Hello,

We make construction toys and want to add a space set for children of six and up. At its heart is a four-wheel toy rover with a tilting solar panel, a dish antenna and a seated astronaut. The child builds it by hand, without tools or glue, from one to two dozen pieces, then sends it across the floor. We expect to sell 60,000 a year. It is a cheap toy, so cost comes before finish.

It drives straight ahead on hard floors, in full sun from its panel and indoors from one 1.5 V household cell. It should move at 0.1 to 0.4 m/s and climb a board tilted 5 degrees. On the cell it should draw no more than 0.1 W on the level and run for at least ten hours. It needs no steering, and is used dry.

The finished rover has to fit our standard tray, 140 mm long, 85 mm wide and 110 mm high, however its panel and dish are turned. With its cell it may weigh 110 g at most.

Children lean on toys. The deck must take 50 N from a hand, just ahead of the rear wheels, and the panel 15 N from a finger. The panel should tilt through at least 70 degrees and stay where it is put. The dish should turn, and the astronaut should move its limbs and come out of its seat.

EN 71-1 and EN 62115 apply. The cell may be reached only with a tool, the fastener must stay with its cover, and no finger may reach moving gears.

We have a toolroom, plastics moulding, printing, welding and hand assembly lines. Local suppliers cover metal pressing, turning, wire work, castings, rubber, springs, motors and electronics.

Regards,
Product manager, construction toys

# The design

**What the floor and the child ask**

I size the drive at the weight limit. 110 g weighs 1.08 N, and a 5 degree board pulls back with 1.08 × sin 5° = 0.094 N. On a 30 mm wheel that is 0.094 × 15 = 1.4 mN·m, and I allow another 0.5 for rolling drag, so the axle needs 1.9 mN·m. The hand and finger loads size the axle and the panel's support.

Ten hours chooses the cell. A small brushed motor draws perhaps 40 mA on the level. A button cell of 150 mAh would last under four hours. An AAA holds about 1,000 mAh and lasts about a day. An AA lasts longer, but it is 4 mm thicker and about 11 g heavier. Its bay would fill the height between floor and deck, where the contacts and leads have to pass. I take the AAA and lay it lengthwise under the front half of the deck.

**Getting 49:1 into a thin body**

A cheap N20 can motor idles at 7,000 rpm on 1.5 V. A resettable fuse and a diode leave about 1.2 V of the cell's voltage, so I count on 5,400 rpm at idle, 0.10 mN·m running and 0.27 stalled. Neither fuse nor diode is in the model yet, so both must be added to the board.

Two spur stages of 3.5 give 12.25:1. That is only about 1.0 mN·m at the axle, and nearly 0.7 m/s, so it is too weak and too fast. A worm of 49:1 at 30 % efficiency gives 0.10 × 49 × 0.3 = 1.5 mN·m, still short. Three spur stages, 8:28, 8:28 and 10:40, also give 49:1. At 73 % efficiency they deliver 3.6 mN·m running and 9.7 stalled. At idle speed the wheels turn at 5,400 / 49 = 110 rpm, which is 0.17 m/s; on the level, drag takes about 5 % off that.

At module 0.5 the shaft distances are 9, 9 and 12.5 mm. The last gear is 20.7 mm across its tips and reaches lower than the floor of the body, so I wrap it in a round drum beside the left rear wheel. The drum keeps fingers out, but its underside is only 2.1 mm off the ground. On hard floors I accept that. All four gears are acetal, which runs dry on steel pins.

**A body that fills from above**

Left and right body halves would mean holding axle, idlers and motor in line while the second half closes over them. I split the body level instead, 22 mm above the floor. The chassis is a tub with open saddles, and the whole drive drops in. The deck closes the axle bearings with caps, and its ribs hold down the gear pins, motor and contacts. Two loops hook under lugs at the tail, and four 2 × 6 screws hold the rest.

The rear axle is steel, with 2.5 mm journals in saddles 2.62 wide. Of 50 N at 20 mm ahead of the axle, the rear wheels take 50 × 59.5 / 79.5 = 37 N, or 19 N each. The deck's caps pass this load on to the axle. Over 14 mm from the middle of a cap to the middle of the tread it makes about 260 N·mm. Divided by π × 2.5³ / 32 = 1.53 mm³, the stress is about 170 MPa, which drawn low-carbon steel carries easily. The axle is cold headed, because its collar sets the gear's place and upsetting wastes no metal. Gear and rear wheels press on rolled knurls.

The front wheels snap on to split pins moulded with the chassis. The slot stands upright, so the rover's weight bends the prongs the stiff way. Each prong closes 0.32 mm as a wheel goes on.

**Panel, mast and dish**

The panel is a 38 × 29 mm epoxy unit of 2 V and 75 mA, glued into a tray. A knuckle under the tray sits in a fork on the mast. A ratchet would tilt only in steps, and plastic squeezed on plastic slackens with time. I put an O-ring of 2.5 × 1 on the pivot pin. Its groove leaves (4.2 − 2.6) / 2 = 0.8 mm for the 1 mm cord, a squeeze of one fifth. Stops limit the tilt to 50 degrees one way and 30 the other.

The mast plugs into the deck with an I-section tenon of 8.8 × 7.2 mm, and two hooks snap over its end. With the panel steepest, its top edge is 89 mm up, 53 mm above the tenon's root. A 15 N push sideways there gives 795 N·mm, and with a section modulus of 36 mm³ that is 22 MPa, about half of what ABS stands.

The dish's two jaws pinch a 3.6 mm ball on a slim post. A hand can overload the post, rails, hoop and pipes at any size that still looks right, so they are of PP, which bends where ABS would crack.

**Power, door and leads**

A three-position switch joins the motor to the panel, to nothing or to the cell. With each plug in its own socket it never joins panel to cell, because an alkaline cell must not be charged. The plugs are alike, so a child can swap them, and then only the diode stops charging. One pair must get a different connector. The panel's leads run down the back of the mast to the left socket at the tail. The motor's leads rise through the deck, pass round the mast and through a clip, and come down to the right socket. The child pushes in both plugs.

The battery door has a tongue at the rear and an M2 screw at the front. The screw has a waist and runs free in a narrow eye, so it stays in the door, and it draws on a nut trapped in the chassis. Two ribs at the plus end admit only the cell's pip, so a reversed cell makes no contact.

**Making and building it**

At 60,000 a year every plastic piece earns an injection mould. Walls are mostly 1.2 mm with about 1 degree of draft. The case, mast and most of the figure are ABS, the wheels PP, and the legs acetal because their hip pins must spring out when forced. The cell contacts are stamped from 0.3 mm phosphor bronze. Motor, switch, connectors, panel, O-ring, gear pins, screws and the door's nut are bought.

The factory builds the closed body, then fits the rails, then the rear wheels. The order matters, since a rear wheel stands in front of the rail's rear foot. It also assembles the figure with one screw, and the panel in its tray. The child adds two front wheels, seat, hoop, camera base, camera, two pipes, mast, panel, pivot pin, antenna post, dish, astronaut and tablet: fifteen pieces. The four case screws open the body for repair.

**Against the brief**

- Size: met, for a tray of 140 × 85 × 110 mm. Length is 124 mm with the panel leaned right back, width 73.6 mm, and height about 100 mm with the dish half raised.
- Mass: met by estimate, 90 g of 110 with the cell.
- Speed: met by calculation on a fresh cell, about 0.16 m/s on the level, and above 0.1 until the cell falls to about 1.1 V. In full sun at 2 V I expect up to 0.3 m/s, to be tested.
- Straight running: both rear wheels are fixed to one axle; drift is to be tested.
- Slope: on the cell the torque is there, 3.6 against 1.9 mN·m. Climbing on the panel's 75 mA, and the grip of hard PP treads on a smooth board, are to be tested.
- Power and running time: about 41 mA × 1.5 V = 0.06 W, and about 24 hours. Both are estimates to be tested.
- 50 N on the deck: the axle holds a centred push. At the deck's edge one wheel takes 31 N, which makes about 280 MPa, so the axle's yield must be specified above that. The 1.2 mm deck plate under a concentrated push is to be tested.
- 15 N on the panel: the mast's tenon holds a sideways push; a push on a corner, which twists it, is to be tested. At the end of the tilt, 15 N on the tray's far edge, 30 mm out, puts 70 to 90 N on a stop only 2 to 3 mm wide. Held by its web alone, the mast's 1.5 mm lip would see about 90 MPa, twice what ABS stands. The right cheek holds it too, but leaves no clear margin, so the lip must be thickened. Stops, fork and the deck's socket are to be tested.
- Tilt: met, 80 degrees. The O-ring's hold is to be tested.
- Dish, limbs and removable astronaut: met, though the hoop comes off first, and the limbs are swung with the figure out of its seat. How firmly they hold is to be tested.
- Building by hand: met on count, fifteen pieces. The push that each needs is to be tested with children.
- Cell behind a tool, captive screw, covered gears: met in the layout. EN 71-1 and EN 62115 as a whole are to be tested.
- Cost: not costed. The number of moulds is the main burden.

I also accept short tooth contact in the small pinions, an antenna post that a rough hand can leave bent, and a drum that will drag on carpet.

design.py (build123d, millimetres) builds the pieces and their assembly, and ends with product, the parts list, where each made piece names the folder of its shop programs. Its other words: bodies: what moves as one, the first standing still; joins: how the copies of a body hold; joints: a tree, each at 0 in the pose drawn; after: joints that move first; holds_by: the pair that keeps a setting, or hand, or load; loose: taken away before the rest moves; flexible: thin and springy; stops: copies that meet at the end of a range; couples: gears, screws, belts and cables; rolls: how it runs on the floor; cables: drawn only; order: each copy with the way it comes from, and how far; show: about six seconds of the product at work; along: threaded on before the wire is fixed; yearly: how many are made in a year; spec: the ratings, loads, sizes and flows of such a product; turn: leaves its place by turning; drives: what moves each axis. Part 1 of 3:

FILE: design.py
"""Solar rover building kit: a four-wheel toy rover with a tilting panel, a dish antenna and a seated astronaut.

x runs to the rover's right, y forward from the rear axle, z up from the floor.
"""

from math import acos, atan2, copysign, cos, degrees, pi, radians, sin, sqrt, tan

from build123d import *


# ---- The kit's standards
SIDES = (-1, 1)  # left, right
WALL = 1.2
DRAFT, LEAST_DRAFT = 1, 0.6
SOCKET = 3.2  # most plug-in pieces take this hole
FIT_PLAY, PIVOT_PLAY = 0.04, 0.2  # of a spigot or tenon; of a moulded pivot in its seat
RIB_D, CRUSH = 0.5, 0.1  # a rib, or a peg's corner, stands so far into its mate
PEG_L = 3.3
LEAD_IN = 0.3
PILOT, SCREW_HOLE, BOSS_D = 1.6, 2.3, 4.4  # for 2 mm thread-forming screws

# ---- Wheels and axles
WHEEL_R, WHEEL_W = 15, 8.5
AXLE_Z = WHEEL_R
WHEELBASE = 79.5
REAR_FACE, FRONT_FACE = 36.8, 34  # outer faces of the wheels
TREAD_BLOCKS, TREAD_Z, TREAD_GAP = 20, 3.6, 1
HUB_R, FRONT_HUB_R, HUB_FLOOR, HUB_TOP = 3.2, 4.6, 2.6, 7.5
WHEEL_SECTION = [(0, HUB_FLOOR), (4.2, HUB_FLOOR), (4.3, HUB_TOP), (5.2, HUB_TOP), (5.3, 3.2), (12.1, 6.8), (12.2, WHEEL_W), (13.3, WHEEL_W), (13.5, 8.1),
                 (13.8, 8.1), (14, WHEEL_W), (14.6, 8.2), (14.7, TREAD_Z), (14.4, TREAD_Z), (14.3, 0), (13.1, 0), (13, 5.8), (4.9, 1.4), (0, 1.4)]
SPOKES, SPOKE_TOP = 5, 6.9
SPOKE = [(4.8, -2.3), (12.6, -1.4), (12.6, 1.4), (4.8, 2.3)]
SPOKE_CORE = [(5.9, -1), (9.6, -0.6), (9.6, 0.6), (5.9, 1)]
SPOKE_CHEVRON = [(7.6, -1.1), (9.2, 0), (7.6, 1.1), (8.1, 0)]
SPOKE_NOTCH = (5.7, 6.6, -0.8, 0.8)
DISH_POCKET = [(7.4, 0), (10.4, -2.3), (10.4, 2.3)]
POCKET_FLOOR = [(6, 3.2), (12, 6.4), (12, 9), (6, 9)]
MARK_DEPTH = 0.3
FRONT_SPOKE_ANGLE, REAR_SPOKE_ANGLE = 4, 62
END_PLAY = 0.25
AXLE_D, AXLE_BORE = 2.5, 2.62  # round steel journals
AXLE_SEAT_D, AXLE_COLLAR, KNURL_FIT = 3, (4.4, 1), 0.08  # gear and wheels are pressed on rolled knurls, the gear up to the collar; drawn smooth
AXLE_STOP = 1.3  # a rear wheel stops on the axle's end this far in, which sets the end play
AXLE_L = 2 * (REAR_FACE - WHEEL_W + AXLE_STOP)
AXLE_RECESS, AXLE_EYE = (5.4, 0.5), 1.5
BEARING_X = 23.5  # outer ends of the rear bearings
# The axle drops into a saddle of each side wall, and a cap of the deck closes the bearing: its inner face, width and foot
CAP_X, CAP_W, CAP_Z, CAP_PLAY = 18.85, 4.2, AXLE_Z + 0.6, 0.4
CAP_FLAT = 2 * CAP_PLAY  # the saddle alone places the axle fore and aft: the cap's groove has a flat crown as wide as the cap's play
# A front wheel runs on both ends of a split pin that tapers from its root, so that the prongs bend evenly
STUB_D, STUB_ROOT_D, STUB_TAPER, STUB_SHOULDER, STUB_TIP = 5, 6.6, (24.2, 27.2), 22.4, 31.8
STUB_SLOT, BARB_X = (1.2, 1.7), 29.6  # the slot's width at its root and at the tip
STUB_SECTION = [(20.5, 0), (20.6, 4.2), (STUB_SHOULDER, 4.2), (STUB_SHOULDER, STUB_ROOT_D / 2 + LEAD_IN), (STUB_SHOULDER + LEAD_IN, STUB_ROOT_D / 2),
                (STUB_TAPER[0], STUB_ROOT_D / 2), (STUB_TAPER[1], STUB_D / 2), (BARB_X, STUB_D / 2), (BARB_X, 0)]
BARB_SECTION = [(BARB_X, 0), (BARB_X, STUB_D / 2), (BARB_X + 0.4, STUB_D / 2), (STUB_TIP, 1.9), (STUB_TIP, 0)]
BARB_SHIFT = 0.42  # each half's barb is the pin's round, moved out; closed, both pass the wheel's bore
STUB_RIB = (16.5, 20.7, 20.5)  # its ends and its top

# ---- Chassis and deck
HALF_W, TAIL_Y, NOSE_Y, CORNER_R = 21.5, -18, 92.5, 2.8
FLOOR_Z, SEAM_Z, DECK_Z = 14.6, 22, 33.2
INNER_FLOOR, CEILING = FLOOR_Z + WALL, DECK_Z - WALL
FLOOR_EDGE, DECK_EDGE, SHOULDER_R = 1.6, 1.8, 1.6
NOSE_SLOPE = [(84.8, DECK_Z + 0.1), (90.2, 31.2), (NOSE_Y + 0.3, 28.5), (NOSE_Y + 0.3, DECK_Z + 0.1)]
RAMP = [(TAIL_Y - 0.1, 21.2), (TAIL_Y + 0.7, 19), (TAIL_Y + 2.6, 17.8), (-4.5, FLOOR_Z)]  # the floor rises to the tail, and rounds into it
DRUM_R, DRUM_X = 12.9, (-21.3, -11.1)
TUNNEL_R, TUNNEL_GROOVES, GROOVE_DEPTH = 4.2, (9, 14.4), 0.35
SADDLE_R, SADDLE_X = 5.7, 16.5  # the right rear bearing's housing
FLANK_PAD = (WHEELBASE - 4.4, WHEELBASE + 4.4, 22.1)
EAR = [(20.4, SEAM_Z), (24.3, SEAM_Z), (24.1, 30.2), (23.2, 31.4), (20.4, 32.2)]  # the deck's ear behind each front wheel
EAR_W, EAR_SLOT = 6, (2, 23.4)  # the slot's width and floor
LUG_X, LUG_W = 18.9, 3.3
LUG = [(TAIL_Y + 1.4, 18.7), (-20.7, 18.7), (-20.7, 20.6), (-19.2, SEAM_Z), (TAIL_Y + 1.4, SEAM_Z)]
LUG_POCKET = (1.3, 1.3, -19.1, 19.9)  # width, length, y, floor
LOOP_W, LOOP_GAP, LOOP_Y, LOOP_Z, LOOP_BAR = 7, 4, (-21.7, -15.8), (17, 25.4), (-19.8, 18.5)
LOOP_BEVEL = [(-22, 22.9), (-18.9, 25.7), (-22, 25.7)]
CASE_SCREWS = [(s * 14.5, y) for s in SIDES for y in (35.5, 68)]
WELL_D, WELL_ROOF = 4.8, 1.4
LOCATORS = (29, 48, 86)  # tabs that centre the deck
LOCATOR = (1.2, 3, 1.6)
STUD_X, STUD_D, STUD_H, STUD_EDGE = 16.5, 5.4, 2.2, 0.3
SOCKET_BOSS = 6.6  # round the hidden sockets
STUD_Y = [23.8 + 17.75 * k for k in range(4)]
NOSE_BLOCK = (12.5, 16.6, 81.2, 83.8, 1.6)
FLANK_GROOVES, FLANK_GROOVE = (12.2, -0.4), (0.7, 0.3)
TAIL_STEP = (18.4, -15, -12.5, 31.4)  # platform's half width, its end, the start of the shoulders, their height
PLUG_WINDOW, SWITCH_WINDOW, WINDOW_TOP = (-14.8, 0.3), (5.6, 15.2), 27.9
BROWS, BROW_Y, BROW_Z = ((-12.2, -3.2), (6.6, 15)), -20, (29.4, 31.1)
FOOT_Y, FOOT_Z, FOOT_HALF, FOOT_L = -7.5, 36.4, 7.7, 9.6  # the mast's foot
TENON, TENON_Z, TENON_WALL = (8.8, 7.2), 28.3, 1.4  # the mast's I-section tenon stands in a deep socket
HOOK_W, HOOK_T, HOOK_BARB, HOOK_SLIT, HOOK_PLAY = 2.4, 1, 0.35, 1, 0.25  # two hooks of the socket snap over its end
HOOK_Z = TENON_Z + WALL + HOOK_PLAY
CHEEK_X, CHEEK_R, CHEEK_Z, CHEEK_TAB = (7.6, 11.4), 7.5, 32.7, (2.8, 2.4, 41.3)
FOOT_PAD = [(11, DECK_Z - 0.3), (18.2, DECK_Z - 0.3), (18.2, 35.1), (11, 35.8)]
FOOT_PAD_L = 6
CHEEK_CORE, PAD_CORE = (1.5, 8, 5.6), (14.4, 4.6, 2)
GEAR_COVER = (15.5, -1.5, 16.5, 1.3)  # half width, ends, height
COVER_RIDGES, COVER_RIDGE = (12.6, 14.4), (14.3, 0.9, 0.5)
COVER_WEDGE, COVER_WEDGE_X = [(8.8, DECK_Z - 0.3), (7.8, 35), (1.5, DECK_Z - 0.3)], (15, 17.6)
FIN_X, FIN_T, FIN_RIB_Y = 4.1, 1.7, 17.4
FIN = [(25.6, DECK_Z - 0.3), (21.3, 39.8), (13.6, 39.8), (10.3, 37.6), (10, DECK_Z - 0.3)]
LEAD_HOLE = (10.4, 3, 6.4, 5.1)  # passes the motor's plug
LEAD_GRIP = (11.5, 12, 25, 2)  # a fork in the chassis pinches the motor's pair: x, y, z and gap

# ---- Drive: 8:28, 8:28 and 10:40 at module 0.5 give 49:1
MODULE, PRESSURE_ANGLE = 0.5, 20
# Shift, addendum and dedendum in modules, and backlash. The contact ratios are 1.29 and 1.45, and 1.2 with all play of the bearings taken up.
PINION_FORM, WHEEL_FORM = (0.35, 1, 1.3, 0), (-0.35, 1.05, 1.25, 0.06)
PINION_TEETH, IDLER_TEETH, LAST_PINION_TEETH, AXLE_TEETH = 8, 28, 10, 40
RATIO = (IDLER_TEETH / PINION_TEETH) ** 2 * AXLE_TEETH / LAST_PINION_TEETH
IDLER_CENTRES = MODULE * (PINION_TEETH + IDLER_TEETH) / 2
AXLE_CENTRES = MODULE * (LAST_PINION_TEETH + AXLE_TEETH) / 2
TRAIN_Z = 23.8
SECOND_Y = sqrt(AXLE_CENTRES**2 - (TRAIN_Z - AXLE_Z) ** 2)
FIRST_Y = SECOND_Y + IDLER_CENTRES
MOTOR_Y = FIRST_Y + IDLER_CENTRES
PIN_D, PIN_L, PIN_X, IDLER_BORE = 1.5, 12, -19.8, 1.62
BAY_X = (-18.3, -9.3)  # the idlers run between these two walls
GEAR_WALL, GEAR_WALL_TOP = 1.6, TRAIN_Z + PIN_D / 2 + 0.05
IDLER_X = (BAY_X[0] + 0.2, BAY_X[1] - 0.2)
IDLER_FACE, SECOND_WHEEL_X, FIRST_WHEEL_X, IDLER_HUB = 1.8, -14.3, -11.8, 3.1
GATE_NOTCH = (1.1, 0.5)  # an idler's gate lies in a notch of its hub, under the face that runs on the wall: width and depth
AXLE_GEAR_X, AXLE_GEAR_FACE, AXLE_GEAR_HUB, AXLE_GEAR_DISH = -17.4, 2.2, (-18.3, -13.2, 5.6), (4.2, 8, 0.6)
MOTOR_D, MOTOR_FLATS, MOTOR_L, MOTOR_BOSS, MOTOR_SHAFT = 12, 10, 15, (4, 1), (1, 5)  # N20 can
MOTOR_X = BAY_X[1] + GEAR_WALL + 0.2
MOTOR_TAGS, MOTOR_TAG = 4.2, (0.3, 1.4, 1.8)
CRADLE_X = (-4.5, 4.5)
PINION_X, PINION_FACE, PINION_BORE = -12.4, 2.6, 0.97

# ---- Cell, contacts and door
CELL_D, CELL_L, CELL_PIP = 10.3, 44.3, (3.7, 1.2)  # IEC LR03 (AAA)
CELL_Y, CELL_Z = 62.5, 21.3
CELL_BAY = (11.3, 51, 26.8)  # width, length, height of its roof; its end walls stop the leaves before they yield
ROOF_Z = CELL_BAY[2] + WALL
SCOOP, SCOOP_Y, SCOOP_Z = (23, 11), 53, 23.5  # room for a fingertip on each side of the cell
KEY_GAP, KEY_Y = 4.2, CELL_Y + 21  # only the cell's pip passes between two ribs to the plus leaf
KEY = [(KEY_Y, CELL_BAY[2] + 0.3), (KEY_Y + 0.08, 19.4), (KEY_Y + 1.9, 16.4), (KEY_Y + 5, 16.4), (KEY_Y + 5, CELL_BAY[2] + 0.3)]
POLE_MARK, POLE_MARK_AT = (5, 1), 17  # plus and minus, sunk into the bay's roof
CONTACT_T, CONTACT_W, CONTACT_R = 0.3, 3.8, 0.9
CONTACT_FOOT, CONTACT_LEG, CONTACT_TIP = 13.5, 5.8, 3.5
CONTACT_BENDS, CONTACT_PRELOAD, CONTACT_BITE = (97, 42), 7, 0.1  # 0.9 mm of spring at each end takes cells of 43.3 to 44.5
CONTACT_PEG, CONTACT_PEG_AT, CONTACT_EYE, CONTACT_EYE_AT = 2, 8, 1, 12
CONTACT_WINDOW = (CONTACT_W + 0.2, 3.7)  # keeps the leaf square; a boss of the deck clamps its foot, which springs with it up to there
DOOR_HALF, DOOR_Y, DOOR_PLAY = 6.4, (33.4, 89.1), 0.15
DOOR_END = DOOR_Y[1] - 0.5  # the door's front edge leaves room for the scar of its gate
DOOR_RIB, DOOR_RIB_Y = (4.2, 5.4, 2.2), (37.4, 87)  # a rib on each side of the cell: its faces and height, and its ends
DOOR_TONGUE_W, DOOR_TONGUE_Y, DOOR_TONGUE_TOP = 7, (30.9, 39), 17.15  # it laps the floor by 2.5, and its cheeks run on between the ribs
DOOR_TONGUE = [(DOOR_TONGUE_Y[1], INNER_FLOOR - 0.5), (DOOR_TONGUE_Y[1], DOOR_TONGUE_TOP), (DOOR_TONGUE_Y[0], DOOR_TONGUE_TOP),
               (DOOR_TONGUE_Y[0], INNER_FLOOR + DOOR_PLAY), (DOOR_Y[0] + DOOR_PLAY, INNER_FLOOR + DOOR_PLAY), (DOOR_Y[0] + DOOR_PLAY, INNER_FLOOR - 0.5)]
# The door's M2 screw is captive: its thread is wound through a narrow eye, in which its waist then runs free. It draws on a trapped nut.
DOOR_SCREW, DOOR_LOBE, DOOR_BOSS, DOOR_WELL, DOOR_EYE = (10, 80), 7.6, (6.4, 17.2), (4.4, 16.2), 1.7  # boss and well: diameter and top
DOOR_THREAD, DOOR_SCREW_L, DOOR_WAIST, DOOR_HEAD = (2, 0.4), 6, (1.45, 3.6), (4, 1.6)
NUT_AF, NUT_H, NUT_Z = 4, 1.6, 20.2  # ISO 4032 M2

# ---- Board, sockets and switch
BOARD_X, BOARD_Y, BOARD_Z, BOARD_T = (-14.6, 18), (-16.5, -3.5), 21.7, 1
BOARD_TOP = BOARD_Z + BOARD_T
BOARD_SCREW, BOARD_PEG, BOARD_PEG_D = (2.3, -7), (0.8, -13.5), 2
BOARD_RIBS = [(-7.6, -16.9, -5.5), (16.2, -9.5, -6.5)]  # x and ends
SOCKET_X, SOCKET_Y, POLE_PITCH = (-11.1, -4.1), -11.2, 2  # JST PH, two poles; y of the pins
SOCKET_BODY, SOCKET_MOUTH, SOCKET_PIN, SOCKET_HOLE = (5.9, 7.6, 4.8), 6.25, (0.5, 3.4), 0.75
PLUG_NOSE, PLUG_HEAD = (4.7, 4.4, 3.4), (5.8, 2.45, 4.5)  # JST PHR-2
SWITCH_AT, SWITCH_BODY, SWITCH_LEVER, SWITCH_STEP = (9.4, -12.8), (10.6, 4.5, 4.4), (2, 7, 2.8), 2
LEVER_GROOVE = (0.35, 0.3)
SWITCH_PINS, SWITCH_LEGS, PIN_HOLE, LEG_HOLE = (-3, -1, 1, 3), (-5.1, 5.1), 0.9, 1.5
CELL_PADS, PAD_HOLE = [(12.4, -5.6), (9.4, -5.6)], 1  # plus, minus
LEAD_D = 1.1

# ---- Mast, knuckle, tray and panel; the last three stand about the tilt axis
PIVOT_Y, PIVOT_Z, TILT = 0.9, 58.6, -20.5
TILT_LIMITS = (-50, 30)  # from level
MAST_HALF, FORK_HALF, FORK_R, FORK_TAB, WEB_TOP = 6, 4.05, 4.7, (2.7, 64.5), 56.3
MAST_BACK, MAST_FRONT = FOOT_Y - FOOT_L / 2, FOOT_Y + FOOT_L / 2
FORK_FLOOR, WEB_Y, WEB_BACK = 3.95, -6.9, -8.2  # floor under the tilt axis; the faces of the web behind the knuckle
MAST = [(MAST_BACK, FOOT_Z), (MAST_FRONT, FOOT_Z), (MAST_FRONT, 48.7), (3.8, 55.4), (-2.2, 61.6), (WEB_BACK, WEB_TOP), (MAST_BACK, 51)]
MAST_ROOM = [(MAST_BACK + 1.4, FOOT_Z + 1.8), (8, FOOT_Z + 1.6), (8, 52.1), (WEB_Y, 51.9), (WEB_Y, 48.3), (MAST_BACK + 1.4, 48.2)]
PIVOT_BOSS = (6.2, 1.3, 0.9)  # diameter, height, width of its notches
MAST_BAND, MAST_EDGE = (49.6, 0.4), 0.8
CLIP = [(-4.2, MAST_BACK + 0.5), (-4.2, -15.4), (-0.3, -15.4), (-0.3, -14.4), (-3, -14.4), (-3, MAST_BACK + 0.5)]
CLIP_Z = (44.5, 49.4)
KNUCKLE_R, KNUCKLE_HALF = 3.8, 3.85
# The pivot pin goes in from the right up to its head; its peg sticks in the left cheek, and its hexagon keys it in the right.
# An O-ring on it, squeezed by a fifth, grips the knuckle's bore
PIVOT_BORE, PIVOT_HEX, PIVOT_TIP = 4.2, 4.3, -6.2
RING_BORE, RING_CORD, RING_X, RING_GROOVE = 2.5, 1, -1, (2.6, 1.4)
# the knuckle's stops, each as it lies at its limit: the tail under the mast's lip, the spur against the right cheek's tab
STOP_TAIL = [(-3.5, -1), (-5.1, -3.8), (-6.8, -3.8), (-6.2, -5.8), (-3.2, -5.3), (0, -3.7)]
STOP_SPUR = [(FORK_TAB[0] / 2 - 0.05, 4.6), (3.2, 3.8), (3.5, 5.6), (-0.5, 10.4), (-3.2, 7.9), (-1.5, 6.2), (FORK_TAB[0] / 2 - 0.05, 6.2)]
STOP_W, STOP_ROOT, STOP_LIP = 3, 2, (PIVOT_Y + STOP_TAIL[1][0] - 0.2, PIVOT_Z + STOP_TAIL[1][1])
BRACKET_HALF, BRACKET_Z = 7, 8
TRAY_UNDER, TRAY_MID, TRAY_TOP = 11.1, 13.6, 17.3
BRACKET = [(-18.3, TRAY_UNDER), (-15.7, BRACKET_Z), (3.9, BRACKET_Z), (6.2, TRAY_UNDER)]
BRACKET_ROOM, BRACKET_SLOT = (-15, -6.4), (-3.4, 3.4, -13.2, -8.1)  # the slot passes the panel's plug
BRACKET_PEGS = [(s * 4.6, -4) for s in SIDES]
TRAY_SIDE = [(-25, TRAY_TOP), (-25.7, TRAY_MID), (-25.2, TRAY_UNDER), (9.5, TRAY_UNDER), (10.5, TRAY_MID), (10, TRAY_TOP)]
TRAY_END = [(22, TRAY_TOP), (22.2, TRAY_MID), (21.7, TRAY_UNDER)]
TRAY_RECESS = (20.5, -23.6, 8, 15.2)
TRAY_WINDOWS = [(-19.3, -17.9, -15.5, -8), (17.9, 19.3, -15.5, -8), (-4, 5, -21.8, -20.6)]
TRAY_PAD = (BRACKET_HALF + 0.3, 16, -18.6, 3, 2.2)
TRAY_PAD_CORE = (TRAY_PAD[0] + 1.6, TRAY_PAD[1] - 1.6, TRAY_PAD[2] + 1.6, TRAY_PAD[3] - 1.6)
TRAY_PANEL = (-17.4, -13, -19.5, 3)  # a low field on the underside
PANEL, PANEL_Y, PANEL_LEDGE = (38, 29, 2.5), -7.5, 1.8
PANEL_CELLS, PANEL_CELL, PANEL_PADS = 4, (8.2, 26), 10

# ---- Rails and hoop
RAIL_X, RAIL_D, RAIL_BEND, RAIL_CORE = 24.8, 3.6, 2.1, 1.2
RAIL_PATH = [(37.6, 27.2), (30, 48.8), (-7.9, 46.6), (-12.7, 30.7), (-5.6, 25.3), (0.5, 25.3)]
RAIL_SLEEVE, RAIL_RING = (5.1, 16.8, 4.1), (4.6, 5.4, 4.4)
RAIL_BAR = (-9.4, 32.8, 40.9, 2.3)
SILL, SILL_X, SILL_SLOT = (-0.5, 39, 22, 28.4), (HALF_W + 0.15, 25.8), (8, 31.3, 23.7, 25.9)
HOOP_Y, HUB_Z, HOOP_Z = 57.6, 24.8, 30
RAIL_HUB = [(9.2, 27.6), (5.4, 31.8)]  # diameter and end of hub and stub
RAIL_NUT, RAIL_BORE = (3.9, 28.9), (2, 8)
RAIL_SOCKET = (41, 26.5, 5.6, 27.8)
RAIL_LINK_D, RAIL_LINK_CORE, RAIL_COLLAR_D = 4.8, (48.5, 25.5, 7.5), 5.3
RAIL_PEGS = [(HOOP_Y, HUB_Z), (-3.2, 25.3)]
RAIL_PEG_X, RAIL_SEAT = 18.9, 6
HOOP_PATH = [(RAIL_X, HOOP_Z), (RAIL_X, 33.5), (20.3, 52.5), (9, 53.5)]
HOOP_BEND, HOOP_SOCKET, HOOP_PEG_L = 2.6, 2.4, 2.8

# ---- Seat
SEAT_HALF, SEAT_CHEEK, SEAT_PAN_Z, SEAT_REAR, SEAT_FRAME = 12.9, 1.5, 39, 27.3, 30
SEAT_SIDE = [(SEAT_REAR, 40), (32.3, DECK_Z), (47.1, DECK_Z), (47, 39.3), (SEAT_FRAME, 54.4), (29.6, 64), (28.9, 67.5), (SEAT_REAR + 0.5, 67.5)]
SEAT_SHOULDER = [(13.5, 62.5), (13.5, 68), (9, 68)]
CUSHION = [(-11.3, 38), (11.3, 38), (11, 61), (8.5, 64.3), (-8.5, 64.3), (-11, 61)]
CUSHION_Y = 33.1
# each hollow in the back: outline, floor, and the bevel of its sides
BACK_RECESSES = [([(-9.5, 40.6), (9.5, 40.6), (11.3, 43), (11.1, 62), (8.6, 65), (-8.6, 65), (-11.1, 62), (-11.3, 43)], 28.5, 0),
                 ([(-6.4, 40.8), (6.4, 40.8), (10.4, 44.7), (10.4, 61), (8.1, 63.8), (-8.1, 63.8), (-10.4, 61), (-10.4, 44.7)], 30.6, 20),
                 ([(-5.9, 41.8), (5.9, 41.8), (5.9, 51.4), (-5.9, 51.4)], 31.8, 30)]
BOLSTER = [(6.9, 42.8), (9.4, 45.3), (9.4, 54.2), (6.9, 51.2)]
SEAT_FACET = [(47.5, 36), (44.5, 36), (32.5, 46.4), (32.4, 54), (47.5, 54)]  # sunk into each cheek
FOOTREST = (14.4, 5.4, 59.5, 2.8)  # width, length, y, height
SEAT_PEGS = [(0, 32.6), (0, FOOTREST[2])]

# ---- Camera, its base and the pipes on the nose
CAMERA_Y, CAMERA_FOOT = 74.8, 45
BASE_PLINTH, BASE_PODS, BASE_STEP, BASE_TOWER = (9.6, 64, 83.4, 37.4), (10, 64.2, 71.3, 38.4), (5.6, 69, 82.6, 39.8), (4.6, 70, 79.6, 44.1)
BASE_BEVEL = [(63, 35.6), (67.6, 38.8), (63, 38.8)]
BASE_GROOVE_Y, BASE_COLLAR_D = 77.8, 6
BASE_PEGS = [(s * 6.6, 74.5) for s in SIDES]
HEAD_HALF, HEAD_Y, HEAD_Z, HEAD_PART_Y, CAMERA_TURN = 10.8, (72.6, 82.4), (54.3, 61.1), 77, -6
HEAD_LIPS, HEAD_SLOT, HEAD_HOLES = (9.6, 71.2), (56.4, 58.6, 73.4), (4.2, 1.7)
HEAD_BUTTON, HEAD_FACE, LENS = (7.2, 0.6), (9, 2, 76.8), (4.8, 2.6)
CAMERA_POST_D, POST_SLOT, POST_FLARE = 3.7, (1.3, 46.2, 54), [(1.4, 52.2), (3.4, 54.3), (3.4, 55)]
PIPE_D, PIPE_PATH = 3.7, [(0, 0), (0, 4.8), (4.8, 7.6), (11.7, 7.6)]
PIPE_SLEEVE, PIPE_FIN = (4.9, 7.8, 4.2), (8.8, 10, 13)

# ---- Antenna
POST_SECTION = [(2.15, 0), (2.15, 1), (2, 1.3), (1.7, 33), (1.3, 35.5), (0, 35.5)]
POST_GROOVE = (1.2, 4, 27)
BALL_D, BALL_AT, NECK_D = 3.6, (-1.9, 46.7), 2.2
DISH_AIM = (-56, -4, 5.5)  # swing from forward, elevation, roll
DISH_SPOKES, DISH_T, DISH_CONE = 6, 1.2, ((5, 4.2), (15.2, 7.4))
DISH_RING, DISH_HUB, DISH_GROOVE = (10.1, 12.9, 0.6), (4.4, 5.6, 2.4), (8.4, 9, 0.2)
DISH_SPOKE = [(2.1, 4.5), (2.4, 8.3), (1.9, 8.3), (1.9, 9.1), (2.5, 9.1), (2.5, 12), (2.3, 15.3)]
JAW_GAP, JAW_T, JAW_W, JAW_END = 2.8, 1.6, 5.8, -2.4
JAW_EYE = 1.8  # the ball seats in an eye of each jaw; a blind seat as deep would not leave the mould

# ---- Astronaut; torso and legs stand about the hip axis, arms about the shoulder axis
FIGURE_Y, HIP_Z, SHOULDER_Z, COLLAR_Z, HELMET_Z = 37.8, 42.5, 18.7, 22.3, 30.1
BACK_D, CHEST_D, TORSO_EDGE, TORSO_HALF, BELT_Z, PELVIS_HALF, HIP_R = 4.5, 5.6, 2, 6.3, (3.5, 9), 2.4, 3.2
TORSO = [(6.1, BELT_Z[0]), (6.1, BELT_Z[1]), (5.7, 10), (TORSO_HALF, 14), (TORSO_HALF, 21), (4.6, COLLAR_Z)]
TORSO_ROOM = (4.6, 5, COLLAR_Z - WALL)
CHEST_PLATE = (3.4, 12.5, 18.5, 0.6)
# One screw draws the halves on to the five pivots: its height, the depth of its head's seat, its well, and the chest's spigot
TORSO_SCREW_Z, TORSO_SCREW_SEAT, TORSO_WELL, TORSO_SPIGOT = 11.5, 1.9, 4.1, (3.8, 0.7)
LIMB_PIN, LIMB_HEAD, NECK_PIN, NECK_HEAD = 3.2, 4.2, 3.8, 5  # seats and heads
HIP_PIN, HIP_HEAD = 3.8, 4.2  # a low, sloped bead: a leg that is forced pops out whole, and is pushed back in
HIP_GAP = 1  # between the ends of the two hip pins, where their gates are cut off
LEG_X = 5.2
# a limb's sections: station along it, centre, half width and half height
THIGH = [(-3.1, LEG_X, 0, 0.8, 0.9), (-2.5, LEG_X, 0, 1.7, 2), (-1.4, LEG_X, 0, 2.3, 2.8), (0.5, LEG_X, 0, 2.6, 3.2), (5, 5.1, 0, 2.7, 3.3), (10, 4.9, 0, 2.7, 3.1),
         (15, 4.6, 0, 2.9, 3.2), (21.5, 4.4, 0, 2.7, 3)]
BOOT = [(-6.3, 4.3, 23, 1.5, 1.4), (-5.5, 4.3, 23, 2.6, 2.5), (-3.4, 4.3, 22.8, 3.5, 3.5), (0, 4.3, 22.7, 3.8, 3.9), (3.4, 4.3, 23, 3.6, 3.5), (6.1, 4.3, 23.4, 2.8, 2.6),
        (7.2, 4.3, 23.6, 1.6, 1.4)]
LEG_CORE, LEG_CORE_X, SOLE_CORE = (2, 3.2, 17, 1.6), LEG_X - 0.3, (3.6, 8.4, 20.8)
THIGH_PEG_Y, THIGH_PEG_L = FIGURE_Y + 6, 3.6  # a peg of the seat sticks in the hollow of each thigh
ARM = [(-2.9, 8.5, -0.2, 0.6, 0.9), (-2.2, 8.5, -0.3, 1.4, 2.1), (-1, 8.6, -0.5, 1.9, 3), (0.8, 8.9, -1.2, 2.2, 3.7), (2.8, 9.7, -2.8, 2.25, 3.9),
       (4.8, 10.6, -4.7, 2.25, 3.3), (6.8, 11.4, -5.8, 2.15, 2.4), (9.2, 12, -6, 2, 2.1), (12.4, 12.3, -6, 1.5, 1.7)]
SHOULDER_PAD = [(-1.4, 9.4, -0.5, 0.7, 0.9), (-0.4, 9.5, -0.7, 1.35, 2.2), (1, 9.8, -1.3, 1.65, 3), (2.8, 10.5, -2.8, 1.7, 3.1),
                (4.4, 11.2, -4.3, 1.65, 2.6), (5.6, 11.4, -5.2, 0.9, 1.2)]
HAND_AT, HAND_D, HAND_H, HAND_BORE, HAND_TURN = (12.1, 14.6, -6), 5.6, 4.6, 3, 26
HELMET_R, HELMET_JAW = 7.3, [(7, -3.5), (6, -6.4), (4.6, COLLAR_Z - HELMET_Z + 0.15)]
FRAME_RISE = 0.35
VISOR_FRAME = [(3.6, 8), (2.4, 4.6), (0.5, 2.4), (0.5, -3.8), (3, -7.2), (9, -7.2), (9, 8)]
VISOR_WINDOW = [(3, 1.9), (4.8, 4), (9, 4.1), (9, -4.9), (4.8, -4.8), (3, -3.3)]
VISOR_EDGE = [(y, z - copysign(0.1, z)) for y, z in VISOR_WINDOW]
VISOR_CLIP = (4.7, -1.8, 0.3)
HELMET_BORE, VISOR_SPIGOT = (7.6, -0.5, -4.6), 1.2
HEAD_TURN = 18
TABLET, TABLET_SCREEN, TABLET_RISE = (14.5, 13.8, 1.8), (1.5, 0.6), 1.4
TABLET_LAND = 4  # under the hand's jaws the tablet keeps its full thickness


# ---- Sketch planes and sketches
def level(z):
    """Level plane: x and y."""
    return Plane.XY.offset(z)


def side(x):
    """Plane along the rover: y and z, its normal to the right."""
    return Plane.YZ.offset(x)


def across(y):
    """Plane across the rover: x and z, its normal to the rear."""
    return Plane.XZ.offset(-y)


def outline(plane, points, radius=0):
    clockwise = sum(a[0] * b[1] - a[1] * b[0] for a, b in zip(points, [*points[1:], points[0]])) < 0
    with BuildSketch(plane) as sketch:
        Polygon(*(points[::-1] if clockwise else points), align=None)
        if radius:
            fillet(sketch.vertices(), radius)
    return sketch.sketch


def slab(plane, u0, u1, v0, v1, radius=0):
    return outline(plane, [(u0, v0), (u1, v0), (u1, v1), (u0, v1)], radius)


def patch(plane, u, v, width, height, radius=0):
    return slab(plane, u - width / 2, u + width / 2, v - height / 2, v + height / 2, radius)


def discs(plane, centres, diameter):
    with BuildSketch(plane) as sketch:
        with Locations(*centres):
            Circle(diameter / 2)
    return sketch.sketch


def disc(plane, u, v, diameter):
    return discs(plane, [(u, v)], diameter)


def trough(plane, u, v, radius, rise):
    """A half round below (u, v) whose sides rise with draft."""
    flare = rise * tan(radians(2 * DRAFT))
    with BuildSketch(plane) as sketch:
        with BuildLine():
            ThreePointArc((u - radius, v), (u, v - radius), (u + radius, v))
            Polyline((u + radius, v), (u + radius + flare, v + rise), (u - radius - flare, v + rise), (u - radius, v))
        make_face()
    return sketch.sketch


def hexagon(plane, across_flats):
    with BuildSketch(plane) as sketch:
        RegularPolygon(across_flats / 2, 6, major_radius=False)
    return sketch.sketch


def polar(plane, points, count, start=0, radius=0):
    shape = outline(Plane.XY, points, radius)
    with BuildSketch(plane) as sketch:
        with PolarLocations(0, count, start):
            add(shape)
    return sketch.sketch


def band(plane, points, width, bend):
    with BuildSketch(plane) as sketch:
        with BuildLine():
            FilletPolyline(*points, radius=bend)
        trace(line_width=width)
    return sketch.sketch


def oval(plane, u, v, half_u, half_v, fullness=2):
    """An ellipse, or with more fullness a squarer section."""
    swell = lambda t: copysign(abs(t) ** (2 / fullness), t)
    points = [(u + half_u * swell(sin(k * pi / 8)), v + half_v * swell(cos(k * pi / 8)), 0) for k in range(16)]
    with BuildSketch(plane) as sketch:
        add(Face(Wire([Edge.make_spline(points, periodic=True, parameters=list(range(17)))])))
    return sketch.sketch


def flowing(plane_at, rows, fullness=2, count=15):
    """Oval sections at even steps, on curves through rows of (station, u, v, half_u, half_v) that never overshoot them."""
    steps = [sqrt((b[0] - a[0]) ** 2 + max(abs(q - p) for p, q in zip(a[3:], b[3:])) ** 2) for a, b in zip(rows, rows[1:])]
    rates = [[(q - p) / h for p, q in zip(a, b)] for a, b, h in zip(rows, rows[1:], steps)]
    slopes = [rates[0], *([2 * p * q / (p + q) if p * q > 0 else 0 for p, q in zip(a, b)] for a, b in zip(rates, rates[1:])), rates[-1]]
    sections = []
    for i in range(count):
        run, k = i * sum(steps) / (count - 1), 0
        while k < len(steps) - 1 and run > steps[k]:
            run, k = run - steps[k], k + 1
        t, h = run / steps[k], steps[k]
        station, *row = [(1 + 2 * t) * (1 - t) ** 2 * a + t * (1 - t) ** 2 * h * p + t * t * (3 - 2 * t) * b + t * t * (t - 1) * h * q
                         for a, b, p, q in zip(rows[k], rows[k + 1], slopes[k], slopes[k + 1])]
        sections.append(oval(plane_at(station), *row, fullness))
    return sections


def both_ways(points):
    """A symmetric outline from its right half."""
    return [*points, *[(-u, v) for u, v in reversed(points)]]


def handed(s, points):
    return [(s * u, v) for u, v in points]


def tube(plane, points, diameter, bend=0):
    """A round bar along a path in a plane."""
    with BuildPart() as bar:
        with BuildLine(plane) as path:
            FilletPolyline(*points, radius=bend) if bend else Polyline(*points)
        start, second = (plane.from_local_coords(p) for p in points[:2])
        sweep(disc(Plane(start, x_dir=plane.z_dir, z_dir=second - start), 0, 0, diameter), path.wire())
    return bar.part


def dowel(at, way, length, diameter):
    """A plain locating pin with its lead-in; its root reaches into the piece."""
    r = diameter / 2
    with BuildPart() as pin:
        revolve(outline(Plane.XZ, [(0, -0.4), (r, -0.4), (r, length - LEAD_IN), (r - LEAD_IN, length), (0, length)]), Axis.Z)
    return Plane(at, z_dir=way).location * pin.part


def peg(at, way, length=PEG_L, socket=SOCKET):
    """A plug-in peg with its lead-in: a hexagon whose corners crush in the round socket. Its root reaches into the piece."""
    r = socket / 2
    with BuildPart() as pin:
        with BuildSketch(level(-0.4)):
            RegularPolygon(r + CRUSH, 6)
        extrude(amount=length + 0.4)
        nose = [(0, -0.4), (r + LEAD_IN, -0.4), (r + LEAD_IN, length - 2 * LEAD_IN), (r - LEAD_IN, length), (0, length)]
        revolve(outline(Plane.XZ, nose), Axis.Z, mode=Mode.INTERSECT)
    return Plane(at, z_dir=way).location * pin.part


def teeth(plane, count, form):
    """Involute spur teeth; one points along the plane's first axis."""
    shift, addendum, dedendum, backlash = form
    pitch, angle = MODULE * count / 2, radians(PRESSURE_ANGLE)
    base, root, tip = pitch * cos(angle), pitch + MODULE * (shift - dedendum), pitch + MODULE * (shift + addendum)
    involute = lambda a: tan(a) - a
    half = lambda r: (MODULE * (pi / 2 + 2 * shift * tan(angle)) - backlash) / (2 * pitch) + involute(angle) - involute(acos(min(base / r, 1)))
    low, edges = max(base, root), []
    flank = [low + (tip - low) * t for t in (0, 0.1, 0.3, 0.65)] + [tip]
    for k in range(count):
        at = lambda r, s, n=k: (r * cos(2 * pi * n / count + s * half(r)), r * sin(2 * pi * n / count + s * half(r)), 0)
        for s in SIDES:
            edges += [Edge.make_three_point_arc(*(at(r, s) for r in radii)) for radii in (flank[:3], flank[2:])]
            if low > root:
                edges.append(Edge.make_line(at(root, s), at(low, s)))
        edges += [Edge.make_line(at(tip, -1), at(tip, 1)), Edge.make_line(at(root, 1), at(root, -1, k + 1))]
    with BuildSketch(plane) as sketch:
        add(Face(Wire(edges)))
    return sketch.sketch


# ---- Wheels and axle: z points outward from the wheel's inner face
def wheel_body(hub_length, hub_r):
    with BuildPart() as wheel:
        revolve(outline(Plane.XZ, WHEEL_SECTION), Axis.Z)
        with BuildPart(mode=Mode.SUBTRACT):  # shallow pockets between the spokes
            extrude(polar(level(0), DISH_POCKET, SPOKES, 180 / SPOKES, 0.6), WHEEL_W)
            revolve(outline(Plane.XZ, POCKET_FLOOR), Axis.Z, mode=Mode.INTERSECT)
        with BuildPart():  # spokes, standing on the dish
            extrude(polar(level(SPOKE_TOP), SPOKE, SPOKES), -SPOKE_TOP, taper=-2 * DRAFT)
            revolve(outline(Plane.XZ, [(4.9, 2.2), (12.5, 6.2), (12.5, WHEEL_W), (4.9, WHEEL_W)]), Axis.Z, mode=Mode.INTERSECT)
        extrude(polar(level(SPOKE_TOP - WALL), SPOKE_CORE, SPOKES), -SPOKE_TOP, taper=-DRAFT, mode=Mode.SUBTRACT)
        u0, u1, v0, v1 = SPOKE_NOTCH
        for mark in (SPOKE_CHEVRON, [(u0, v0), (u1, v0), (u1, v1), (u0, v1)]):
            extrude(polar(level(SPOKE_TOP), mark, SPOKES), -MARK_DEPTH, mode=Mode.SUBTRACT)
        with BuildPart():  # tread blocks
            revolve(outline(Plane.XZ, [(14.2, TREAD_Z), (WHEEL_R, TREAD_Z), (WHEEL_R - 0.08, 7.9), (14.2, 8.2)]), Axis.Z)
            gap = [(WHEEL_R - 1, -TREAD_GAP / 2), (WHEEL_R + 1, -TREAD_GAP / 2), (WHEEL_R + 1, TREAD_GAP / 2), (WHEEL_R - 1, TREAD_GAP / 2)]
            extrude(polar(level(TREAD_Z), gap, TREAD_BLOCKS, 180 / TREAD_BLOCKS), WHEEL_W, taper=-DRAFT, mode=Mode.SUBTRACT)
        extrude(disc(level(-hub_length), 0, 0, 2 * hub_r), hub_length + HUB_FLOOR - 0.5, taper=-DRAFT)
    return wheel.part


FRONT_HUB = FRONT_FACE - WHEEL_W - STUB_SHOULDER - END_PLAY
REAR_HUB = REAR_FACE - WHEEL_W - BEARING_X - END_PLAY


def make_front_wheel():
    inner_face = FRONT_FACE - WHEEL_W
    floor, (start, end) = BARB_X - END_PLAY - inner_face, (x - inner_face + END_PLAY for x in STUB_TAPER)
    wide, narrow, mouth = (STUB_ROOT_D + PIVOT_PLAY) / 2, (STUB_D + PIVOT_PLAY) / 2, LEAD_IN + 0.1
    with BuildPart() as wheel:
        add(wheel_body(FRONT_HUB, FRONT_HUB_R))
        extrude(disc(level(HUB_FLOOR - 0.5), 0, 0, 2 * FRONT_HUB_R), floor - HUB_FLOOR + 0.5)
        bore = [(0, -FRONT_HUB), (wide + mouth, -FRONT_HUB), (wide, mouth - FRONT_HUB), (wide, start), (narrow, end), (narrow, HUB_TOP), (0, HUB_TOP)]
        revolve(outline(Plane.XZ, bore), Axis.Z, mode=Mode.SUBTRACT)
    return wheel.part


def make_rear_wheel():
    with BuildPart() as wheel:
        add(wheel_body(REAR_HUB, HUB_R))
        extrude(disc(level(-REAR_HUB), 0, 0, AXLE_D - KNURL_FIT), REAR_HUB + AXLE_STOP, mode=Mode.SUBTRACT)
        extrude(disc(level(AXLE_STOP), 0, 0, AXLE_EYE), WALL, mode=Mode.SUBTRACT)
        extrude(disc(level(-REAR_HUB), 0, 0, AXLE_D + 2 * LEAD_IN), 0.6, taper=45, mode=Mode.SUBTRACT)
        extrude(disc(level(HUB_FLOOR), 0, 0, AXLE_RECESS[0]), -AXLE_RECESS[1], mode=Mode.SUBTRACT)
    return wheel.part


def axle_section():
    """Radius and station: journal, gear seat, collar, shaft, journal."""
    end, journal, seat, shoulder, stop = AXLE_L / 2, AXLE_D / 2, AXLE_SEAT_D / 2, -AXLE_GEAR_HUB[0], AXLE_GEAR_HUB[1]
    collar, width = AXLE_COLLAR[0] / 2, AXLE_COLLAR[1]
    tip = [(0, end), (journal - LEAD_IN, end), (journal, end - LEAD_IN), (journal, shoulder), (seat, shoulder - 0.5)]
    return [*[(r, -z) for r, z in tip], (seat, stop), (collar, stop), (collar, stop + width), (seat, stop + width), *tip[::-1]]


def make_rear_axle():
    with BuildPart() as axle:
        revolve(outline(Plane.XZ, axle_section()), Axis.Z)
    return axle.part


# ---- Gears and motor: the gears' z is the rover's x, the motor lies along x itself
def make_axle_gear():
    start, end, hub = AXLE_GEAR_HUB
    inner, outer, depth = AXLE_GEAR_DISH
    with BuildPart() as gear:
        extrude(teeth(level(AXLE_GEAR_X), AXLE_TEETH, WHEEL_FORM), AXLE_GEAR_FACE)
        for z, way in ((AXLE_GEAR_X, 1), (AXLE_GEAR_X + AXLE_GEAR_FACE, -1)):  # an even web
            revolve(slab(Plane.XZ, inner, outer, z, z + way * depth), Axis.Z, mode=Mode.SUBTRACT)
        extrude(disc(level(start), 0, 0, hub), end - start)
        extrude(disc(level(start), 0, 0, AXLE_SEAT_D - KNURL_FIT), end - start, mode=Mode.SUBTRACT)
        extrude(disc(level(end), 0, 0, AXLE_SEAT_D + 2 * LEAD_IN), -0.6, taper=45, mode=Mode.SUBTRACT)
    return gear.part


def idler(pinion_teeth, wheel_x):
    notch_w, notch_depth = GATE_NOTCH
    with BuildPart() as gear:
        extrude(teeth(level(IDLER_X[0]), pinion_teeth, PINION_FORM), wheel_x - IDLER_X[0])
        extrude(teeth(level(wheel_x), IDLER_TEETH, WHEEL_FORM), IDLER_FACE)
        extrude(disc(level(wheel_x), 0, 0, IDLER_HUB), IDLER_X[1] - wheel_x)
        extrude(disc(level(IDLER_X[0]), 0, 0, IDLER_BORE), PIN_L, mode=Mode.SUBTRACT)
        extrude(slab(level(IDLER_X[1]), -notch_w / 2, notch_w / 2, 0, IDLER_HUB), -notch_depth, mode=Mode.SUBTRACT)
    return gear.part


def make_first_idler():
    return idler(PINION_TEETH, FIRST_WHEEL_X)


def make_second_idler():
    return idler(LAST_PINION_TEETH, SECOND_WHEEL_X)


def make_pinion():
    with BuildPart() as gear:
        extrude(teeth(level(PINION_X), PINION_TEETH, PINION_FORM), PINION_FACE)
        extrude(disc(level(PINION_X), 0, 0, PINION_BORE), PINION_FACE, mode=Mode.SUBTRACT)
    return gear.part


def make_gear_pin():
    with BuildPart() as pin:
        extrude(disc(Plane.XY, 0, 0, PIN_D), PIN_L)
        chamfer(pin.edges().filter_by(GeomType.CIRCLE), 0.15)
    return pin.part


def motor_section(plane, u, v, play=0):
    with BuildSketch(plane) as sketch:
        with Locations((u, v)):
            Circle(MOTOR_D / 2 + play)
            Rectangle(2 * MOTOR_D, MOTOR_FLATS, mode=Mode.INTERSECT)
    return sketch.sketch


def make_motor_can():
    with BuildPart() as can:
        extrude(motor_section(side(0), 0, 0), MOTOR_L)
        extrude(disc(side(-MOTOR_BOSS[1]), 0, 0, MOTOR_BOSS[0]), MOTOR_L + 2 * MOTOR_BOSS[1])
        for s in SIDES:  # solder tags
            extrude(patch(side(MOTOR_L), s * MOTOR_TAGS, 0, *MOTOR_TAG[:2]), MOTOR_TAG[2])
        extrude(disc(side(-MOTOR_BOSS[1]), 0, 0, MOTOR_SHAFT[0] + 0.05), MOTOR_L, mode=Mode.SUBTRACT)
        extrude(disc(side(1), 0, 0, MOTOR_FLATS - 3), MOTOR_L - 4, mode=Mode.SUBTRACT)
    return can.part


def make_motor_rotor():
    with BuildPart() as rotor:
        extrude(disc(side(-MOTOR_SHAFT[1]), 0, 0, MOTOR_SHAFT[0]), MOTOR_SHAFT[1] + MOTOR_L - 1.2)
        extrude(disc(side(1.1), 0, 0, MOTOR_FLATS - 3.4), MOTOR_L - 4.2)
    return rotor.part


# ---- Lower chassis
def plan(z, inset, rear=TAIL_Y, front=NOSE_Y):
    return slab(level(z), inset - HALF_W, HALF_W - inset, rear + inset, front - inset, CORNER_R - inset)

def tub(inset):
    """The chassis from outside, or with an inset the room within it."""
    with BuildPart() as body:
        extrude(plan(SEAM_Z, inset), FLOOR_Z + inset - SEAM_Z, taper=DRAFT)
        fillet(body.edges().group_by(Axis.Z)[0], FLOOR_EDGE - inset)
        ramp = [(y + inset / 3, z + inset) for y, z in RAMP]
        with BuildSketch(side(0)):
            with BuildLine():
                ThreePointArc(*ramp[:3])
                Polyline(*ramp[2:], (ramp[-1][0], 0), (ramp[0][0], 0), ramp[0])
            make_face()
        extrude(amount=2 * HALF_W, both=True, mode=Mode.SUBTRACT)
        with BuildPart():  # drum round the axle gear
            extrude(trough(side(-HALF_W), 0, AXLE_Z, DRUM_R - inset, 4.5), HALF_W)
            extrude(slab(level(SEAM_Z - 2), DRUM_X[0] + inset, DRUM_X[1] - inset, -2 * DRUM_R, 2 * DRUM_R), -SEAM_Z, taper=DRAFT, mode=Mode.INTERSECT)
        extrude(trough(side(DRUM_X[1] - 3), 0, AXLE_Z, TUNNEL_R - inset, 2), SADDLE_X - DRUM_X[1] + 5)
        with BuildPart():  # housing of the right bearing
            extrude(trough(side(0), 0, AXLE_Z, SADDLE_R - inset, 2), HALF_W)
            extrude(slab(level(AXLE_Z + 2), SADDLE_X + inset, HALF_W - 0.3 - inset, -DRUM_R, DRUM_R), -DRUM_R, taper=DRAFT, mode=Mode.INTERSECT)
        if inset:  # the left wall carries the idlers' pins
            extrude(slab(level(SEAM_Z), -HALF_W, BAY_X[0], SECOND_Y - 2.2, FIRST_Y + 2.2), -SEAM_Z, taper=-LEAST_DRAFT, mode=Mode.SUBTRACT)
    return body.part


def door_outline(z, play, end=DOOR_Y[1]):
    with BuildSketch(level(z)) as sketch:
        add(slab(Plane.XY, play - DOOR_HALF, DOOR_HALF - play, DOOR_Y[0] + play, end, 0.8))
        add(patch(Plane.XY, 0, SCOOP_Y, *(size + 1.5 - 2 * play for size in SCOOP), 3.7))
        with Locations((DOOR_SCREW[0] - DOOR_LOBE / 2, DOOR_SCREW[1])):
            SlotCenterToCenter(DOOR_LOBE, DOOR_LOBE - 2 * play)
    return sketch.sketch


def tongue_way(z):
    """Where the door's tongue passes under the bay's rear wall."""
    half, wall = DOOR_TONGUE_W / 2 + DOOR_PLAY, CELL_Y - CELL_BAY[1] / 2
    return slab(level(z), -half, half, wall - WALL - 0.4, wall + 0.2)


def contact_reach():
    """How far the crown of a contact's knee lies inside the start of its first bend."""
    first = radians(CONTACT_BENDS[0])
    mid = CONTACT_R + CONTACT_T / 2
    return -mid * sin(first) - CONTACT_LEG * cos(first) + mid * (1 - sin(first)) + CONTACT_T / 2


CONTACT_Y = CELL_L / 2 + contact_reach() - CONTACT_BITE  # from the middle of the cell to that bend
CONTACT_PEGS = [(0, CELL_Y + s * (CONTACT_Y - CONTACT_PEG_AT)) for s in SIDES]


def cap_slot(s):
    """The gap in a side wall through which the axle drops, and which the deck's cap fills."""
    half = CAP_W / 2 + CAP_PLAY
    with BuildPart() as slot:
        extrude(slab(level(CAP_Z), s * (CAP_X - 0.5), s * (HALF_W + 0.2), -half, half), SEAM_Z - CAP_Z, taper=-DRAFT)
    return slot.part


def stub_slot(s):
    root, tip = (width / 2 for width in STUB_SLOT)
    start, end = STUB_SHOULDER + root + 0.05, STUB_TIP + 0.1
    with BuildSketch(level(AXLE_Z).shift_origin((0, WHEELBASE, AXLE_Z))) as sketch:
        with BuildLine():
            ThreePointArc((s * start, -root), (s * (start - root), 0), (s * start, root))
            Polyline((s * start, root), (s * end, tip), (s * end, -tip), (s * start, -root))
        make_face()
    return sketch.sketch


def make_chassis():
    bed = INNER_FLOOR - 0.5  # ribs and bosses start inside the floor
    bay_w, bay_l, bay_top = CELL_BAY
    with BuildPart() as chassis:
        add(tub(0))
        add(tub(WALL), mode=Mode.SUBTRACT)
        # open saddles of the rear bearings, and the two grooves of the axle tunnel
        extrude(disc(side(-BEARING_X), 0, AXLE_Z, 2 * HUB_R), BEARING_X - HALF_W + 0.9, taper=-DRAFT)
        extrude(disc(side(BEARING_X), 0, AXLE_Z, 2 * SADDLE_R - 0.6), HALF_W - BEARING_X - 0.9, taper=-DRAFT)
        for s in SIDES:
            add(cap_slot(s), mode=Mode.SUBTRACT)
        extrude(trough(side(0), 0, AXLE_Z, AXLE_BORE / 2, SEAM_Z - AXLE_Z), BEARING_X, both=True, mode=Mode.SUBTRACT)
        for x in TUNNEL_GROOVES:
            with BuildPart(mode=Mode.SUBTRACT):
                extrude(slab(side(x), -SADDLE_R, SADDLE_R, 0, FLOOR_Z - 0.2), 1)
                extrude(trough(side(x), 0, AXLE_Z, TUNNEL_R - GROOVE_DEPTH, 2), 1, mode=Mode.SUBTRACT)
        for s in SIDES:
            # split pin for the front wheel, on a pad of the flank
            extrude(slab(level(AXLE_Z), s * (HALF_W - 1.1), s * FLANK_PAD[2], *FLANK_PAD[:2]), SEAM_Z - AXLE_Z, taper=DRAFT)
            revolve(outline(level(AXLE_Z), [(s * x, WHEELBASE + r) for x, r in STUB_SECTION]), Axis((0, WHEELBASE, AXLE_Z), (1, 0, 0)))
            for y in (WHEELBASE - BARB_SHIFT, WHEELBASE + BARB_SHIFT):
                revolve(outline(level(AXLE_Z), [(s * x, y + r) for x, r in BARB_SECTION]), Axis((0, y, AXLE_Z), (1, 0, 0)))
            extrude(stub_slot(s), STUB_D, both=True, mode=Mode.SUBTRACT)
            extrude(slab(level(STUB_RIB[2]), s * STUB_RIB[0], s * STUB_RIB[1], WHEELBASE - 0.5, WHEELBASE + 0.5), bed - STUB_RIB[2], taper=-DRAFT)
            # lug that the deck's loop hooks under
            extrude(outline(side(s * LUG_X), LUG), LUG_W / 2, both=True)
            extrude(patch(level(LUG_POCKET[3]), s * LUG_X, LUG_POCKET[2], *LUG_POCKET[:2]), 3, mode=Mode.SUBTRACT)
            for y in LOCATORS:
                x = HALF_W - WALL - 0.1
                extrude(slab(level(SEAM_Z), s * (x - LOCATOR[0]), s * (x + 0.5), y, y + LOCATOR[1]), bed - SEAM_Z, taper=-DRAFT)
                extrude(slab(level(SEAM_Z), s * (x - LOCATOR[0]), s * x, y, y + LOCATOR[1]), LOCATOR[2], taper=3 * DRAFT)
        # walls with saddles for the idlers' pins and the motor's boss
        extrude(slab(level(SEAM_Z), PIN_X, BAY_X[0], SECOND_Y - 2.2, FIRST_Y + 2.2), GEAR_WALL_TOP - SEAM_Z)
        extrude(slab(level(GEAR_WALL_TOP), BAY_X[1], BAY_X[1] + GEAR_WALL, SECOND_Y - 2.2, MOTOR_Y + 4.2), bed - GEAR_WALL_TOP, taper=-DRAFT)
        for y in (SECOND_Y, FIRST_Y):
            extrude(slab(level(GEAR_WALL_TOP), BAY_X[1] + 1, PIN_X + PIN_L + 1.1, y - 1.7, y + 1.7), bed - GEAR_WALL_TOP, taper=-DRAFT)
            extrude(trough(side(PIN_X), y, TRAIN_Z, PIN_D / 2 + 0.01, 2), PIN_L + 0.1, mode=Mode.SUBTRACT)
        extrude(trough(side(BAY_X[1] - 1), MOTOR_Y, TRAIN_Z, MOTOR_BOSS[0] / 2 + 0.03, 2), GEAR_WALL + 2, mode=Mode.SUBTRACT)
        # motor cradle and end stop
        for x in CRADLE_X:
            extrude(patch(level(TRAIN_Z), x, MOTOR_Y, 1, MOTOR_D + 2.2), bed - TRAIN_Z, taper=-DRAFT)
            extrude(motor_section(side(x), MOTOR_Y, TRAIN_Z, 0.05), 1, both=True, mode=Mode.SUBTRACT)
        extrude(patch(level(TRAIN_Z - 2.3), MOTOR_X + MOTOR_L + 0.75, MOTOR_Y, 1.1, 6), bed - TRAIN_Z + 2.3, taper=-DRAFT)
        x, y, z, gap = LEAD_GRIP
        extrude(patch(level(z + 1.4), x, y, gap + 2 * WALL, WALL), bed - z - 1.4, taper=-DRAFT)
        extrude(patch(level(z - 0.8), x, y, gap, 2 * WALL), 3, mode=Mode.SUBTRACT)
        # cell bay, open below, with windows and pegs for the contacts
        extrude(patch(level(ROOF_Z), 0, CELL_Y, bay_w + 2 * WALL, bay_l + 2 * WALL, 1), bed - ROOF_Z, taper=-DRAFT)
        extrude(patch(level(SCOOP_Z + WALL), 0, SCOOP_Y, *(size + 2 * WALL for size in SCOOP), 4.2), bed - SCOOP_Z - WALL, taper=-DRAFT)
        extrude(disc(level(DOOR_BOSS[1] + WALL), *DOOR_SCREW, DOOR_BOSS[0] + 2 * WALL + 0.3), bed - DOOR_BOSS[1] - WALL, taper=-DRAFT)
        extrude(disc(level(NUT_Z + NUT_H), *DOOR_SCREW, NUT_AF + 2 * WALL + 0.6), bed - NUT_Z - NUT_H, taper=-DRAFT)
        extrude(patch(level(bay_top), 0, CELL_Y, bay_w - 0.2, bay_l - 0.2), FLOOR_Z - bay_top, taper=-DRAFT, mode=Mode.SUBTRACT)
        extrude(patch(level(SCOOP_Z), 0, SCOOP_Y, *SCOOP, 3), FLOOR_Z - SCOOP_Z, taper=-DRAFT, mode=Mode.SUBTRACT)
        for s in SIDES:  # ribs that key the plus end, and the pole marks
            with BuildPart():
                extrude(outline(side(s * KEY_GAP / 2), KEY), s * WALL)
                extrude(slab(level(KEY[0][1]), s * KEY_GAP / 2, s * (KEY_GAP / 2 + WALL), CELL_Y, NOSE_Y), -12, taper=LEAST_DRAFT, mode=Mode.INTERSECT)
        for s, size in ((-1, POLE_MARK), (1, POLE_MARK), (1, POLE_MARK[::-1])):
            extrude(patch(level(bay_top), 0, CELL_Y + s * POLE_MARK_AT, *size), MARK_DEPTH, mode=Mode.SUBTRACT)
        # the door's seat, the way for its tongue, and the pocket of its nut
        extrude(door_outline(FLOOR_Z, 0), WALL, mode=Mode.SUBTRACT)
        extrude(tongue_way(INNER_FLOOR), DOOR_TONGUE_TOP + DOOR_PLAY - INNER_FLOOR, mode=Mode.SUBTRACT)
        extrude(disc(level(FLOOR_Z), *DOOR_SCREW, DOOR_BOSS[0] + 2 * DOOR_PLAY), DOOR_BOSS[1] - FLOOR_Z, mode=Mode.SUBTRACT)
        extrude(disc(level(FLOOR_Z), *DOOR_SCREW, SCREW_HOLE), NUT_Z - FLOOR_Z, mode=Mode.SUBTRACT)
        extrude(hexagon(level(NUT_Z).shift_origin((*DOOR_SCREW, NUT_Z)), NUT_AF + 0.1), 2 * NUT_H, mode=Mode.SUBTRACT)
        for s, (x, y) in zip(SIDES, CONTACT_PEGS):
            extrude(patch(level(bay_top), x, CELL_Y + s * (bay_l - 0.2 - CONTACT_WINDOW[1]) / 2, *CONTACT_WINDOW), WALL, mode=Mode.SUBTRACT)
            add(dowel((x, y, ROOF_Z), (0, 0, 1), 1.3, CONTACT_PEG - 0.1))
        # wells for the case screws
        extrude(discs(level(SEAM_Z), CASE_SCREWS, WELL_D + 2 * WALL - 0.2), bed - SEAM_Z, taper=-DRAFT)
        extrude(discs(level(SEAM_Z - WELL_ROOF), CASE_SCREWS, WELL_D), -SEAM_Z, taper=-DRAFT, mode=Mode.SUBTRACT)
        extrude(discs(level(SEAM_Z), CASE_SCREWS, SCREW_HOLE), -WELL_ROOF, mode=Mode.SUBTRACT)
        # seats of the board
        with BuildPart():
            extrude(discs(level(BOARD_Z), [BOARD_SCREW, BOARD_PEG], BOSS_D - 0.4), FLOOR_Z - BOARD_Z, taper=-DRAFT)
            for x, y0, y1 in BOARD_RIBS:
                extrude(slab(level(BOARD_Z), x - 0.5, x + 0.5, y0, y1), FLOOR_Z - BOARD_Z, taper=-DRAFT)
            add(tub(WALL / 2), mode=Mode.INTERSECT)
        extrude(disc(level(BOARD_Z), *BOARD_SCREW, PILOT), -4.6, mode=Mode.SUBTRACT)
        add(dowel((*BOARD_PEG, BOARD_Z), (0, 0, 1), 1.6, BOARD_PEG_D - 0.1))
    return chassis.part


def make_battery_door():
    with BuildPart() as door:
        extrude(door_outline(FLOOR_Z, DOOR_PLAY, DOOR_END), WALL)
        extrude(outline(side(0), DOOR_TONGUE), DOOR_TONGUE_W / 2, both=True)
        extrude(slab(level(INNER_FLOOR), WALL - DOOR_TONGUE_W / 2, DOOR_TONGUE_W / 2 - WALL, DOOR_Y[0] + 1.5, DOOR_TONGUE_Y[1]), 2, mode=Mode.SUBTRACT)
        for s in SIDES:
            extrude(slab(level(INNER_FLOOR), s * DOOR_RIB[0], s * DOOR_RIB[1], *DOOR_RIB_Y), DOOR_RIB[2], taper=DRAFT)
        extrude(disc(level(INNER_FLOOR), *DOOR_SCREW, DOOR_BOSS[0]), DOOR_BOSS[1] - INNER_FLOOR, taper=DRAFT)
        for diameter, top in (DOOR_WELL, (DOOR_EYE, DOOR_BOSS[1])):
            extrude(disc(level(FLOOR_Z), *DOOR_SCREW, diameter), top - FLOOR_Z, mode=Mode.SUBTRACT)
    return door.part
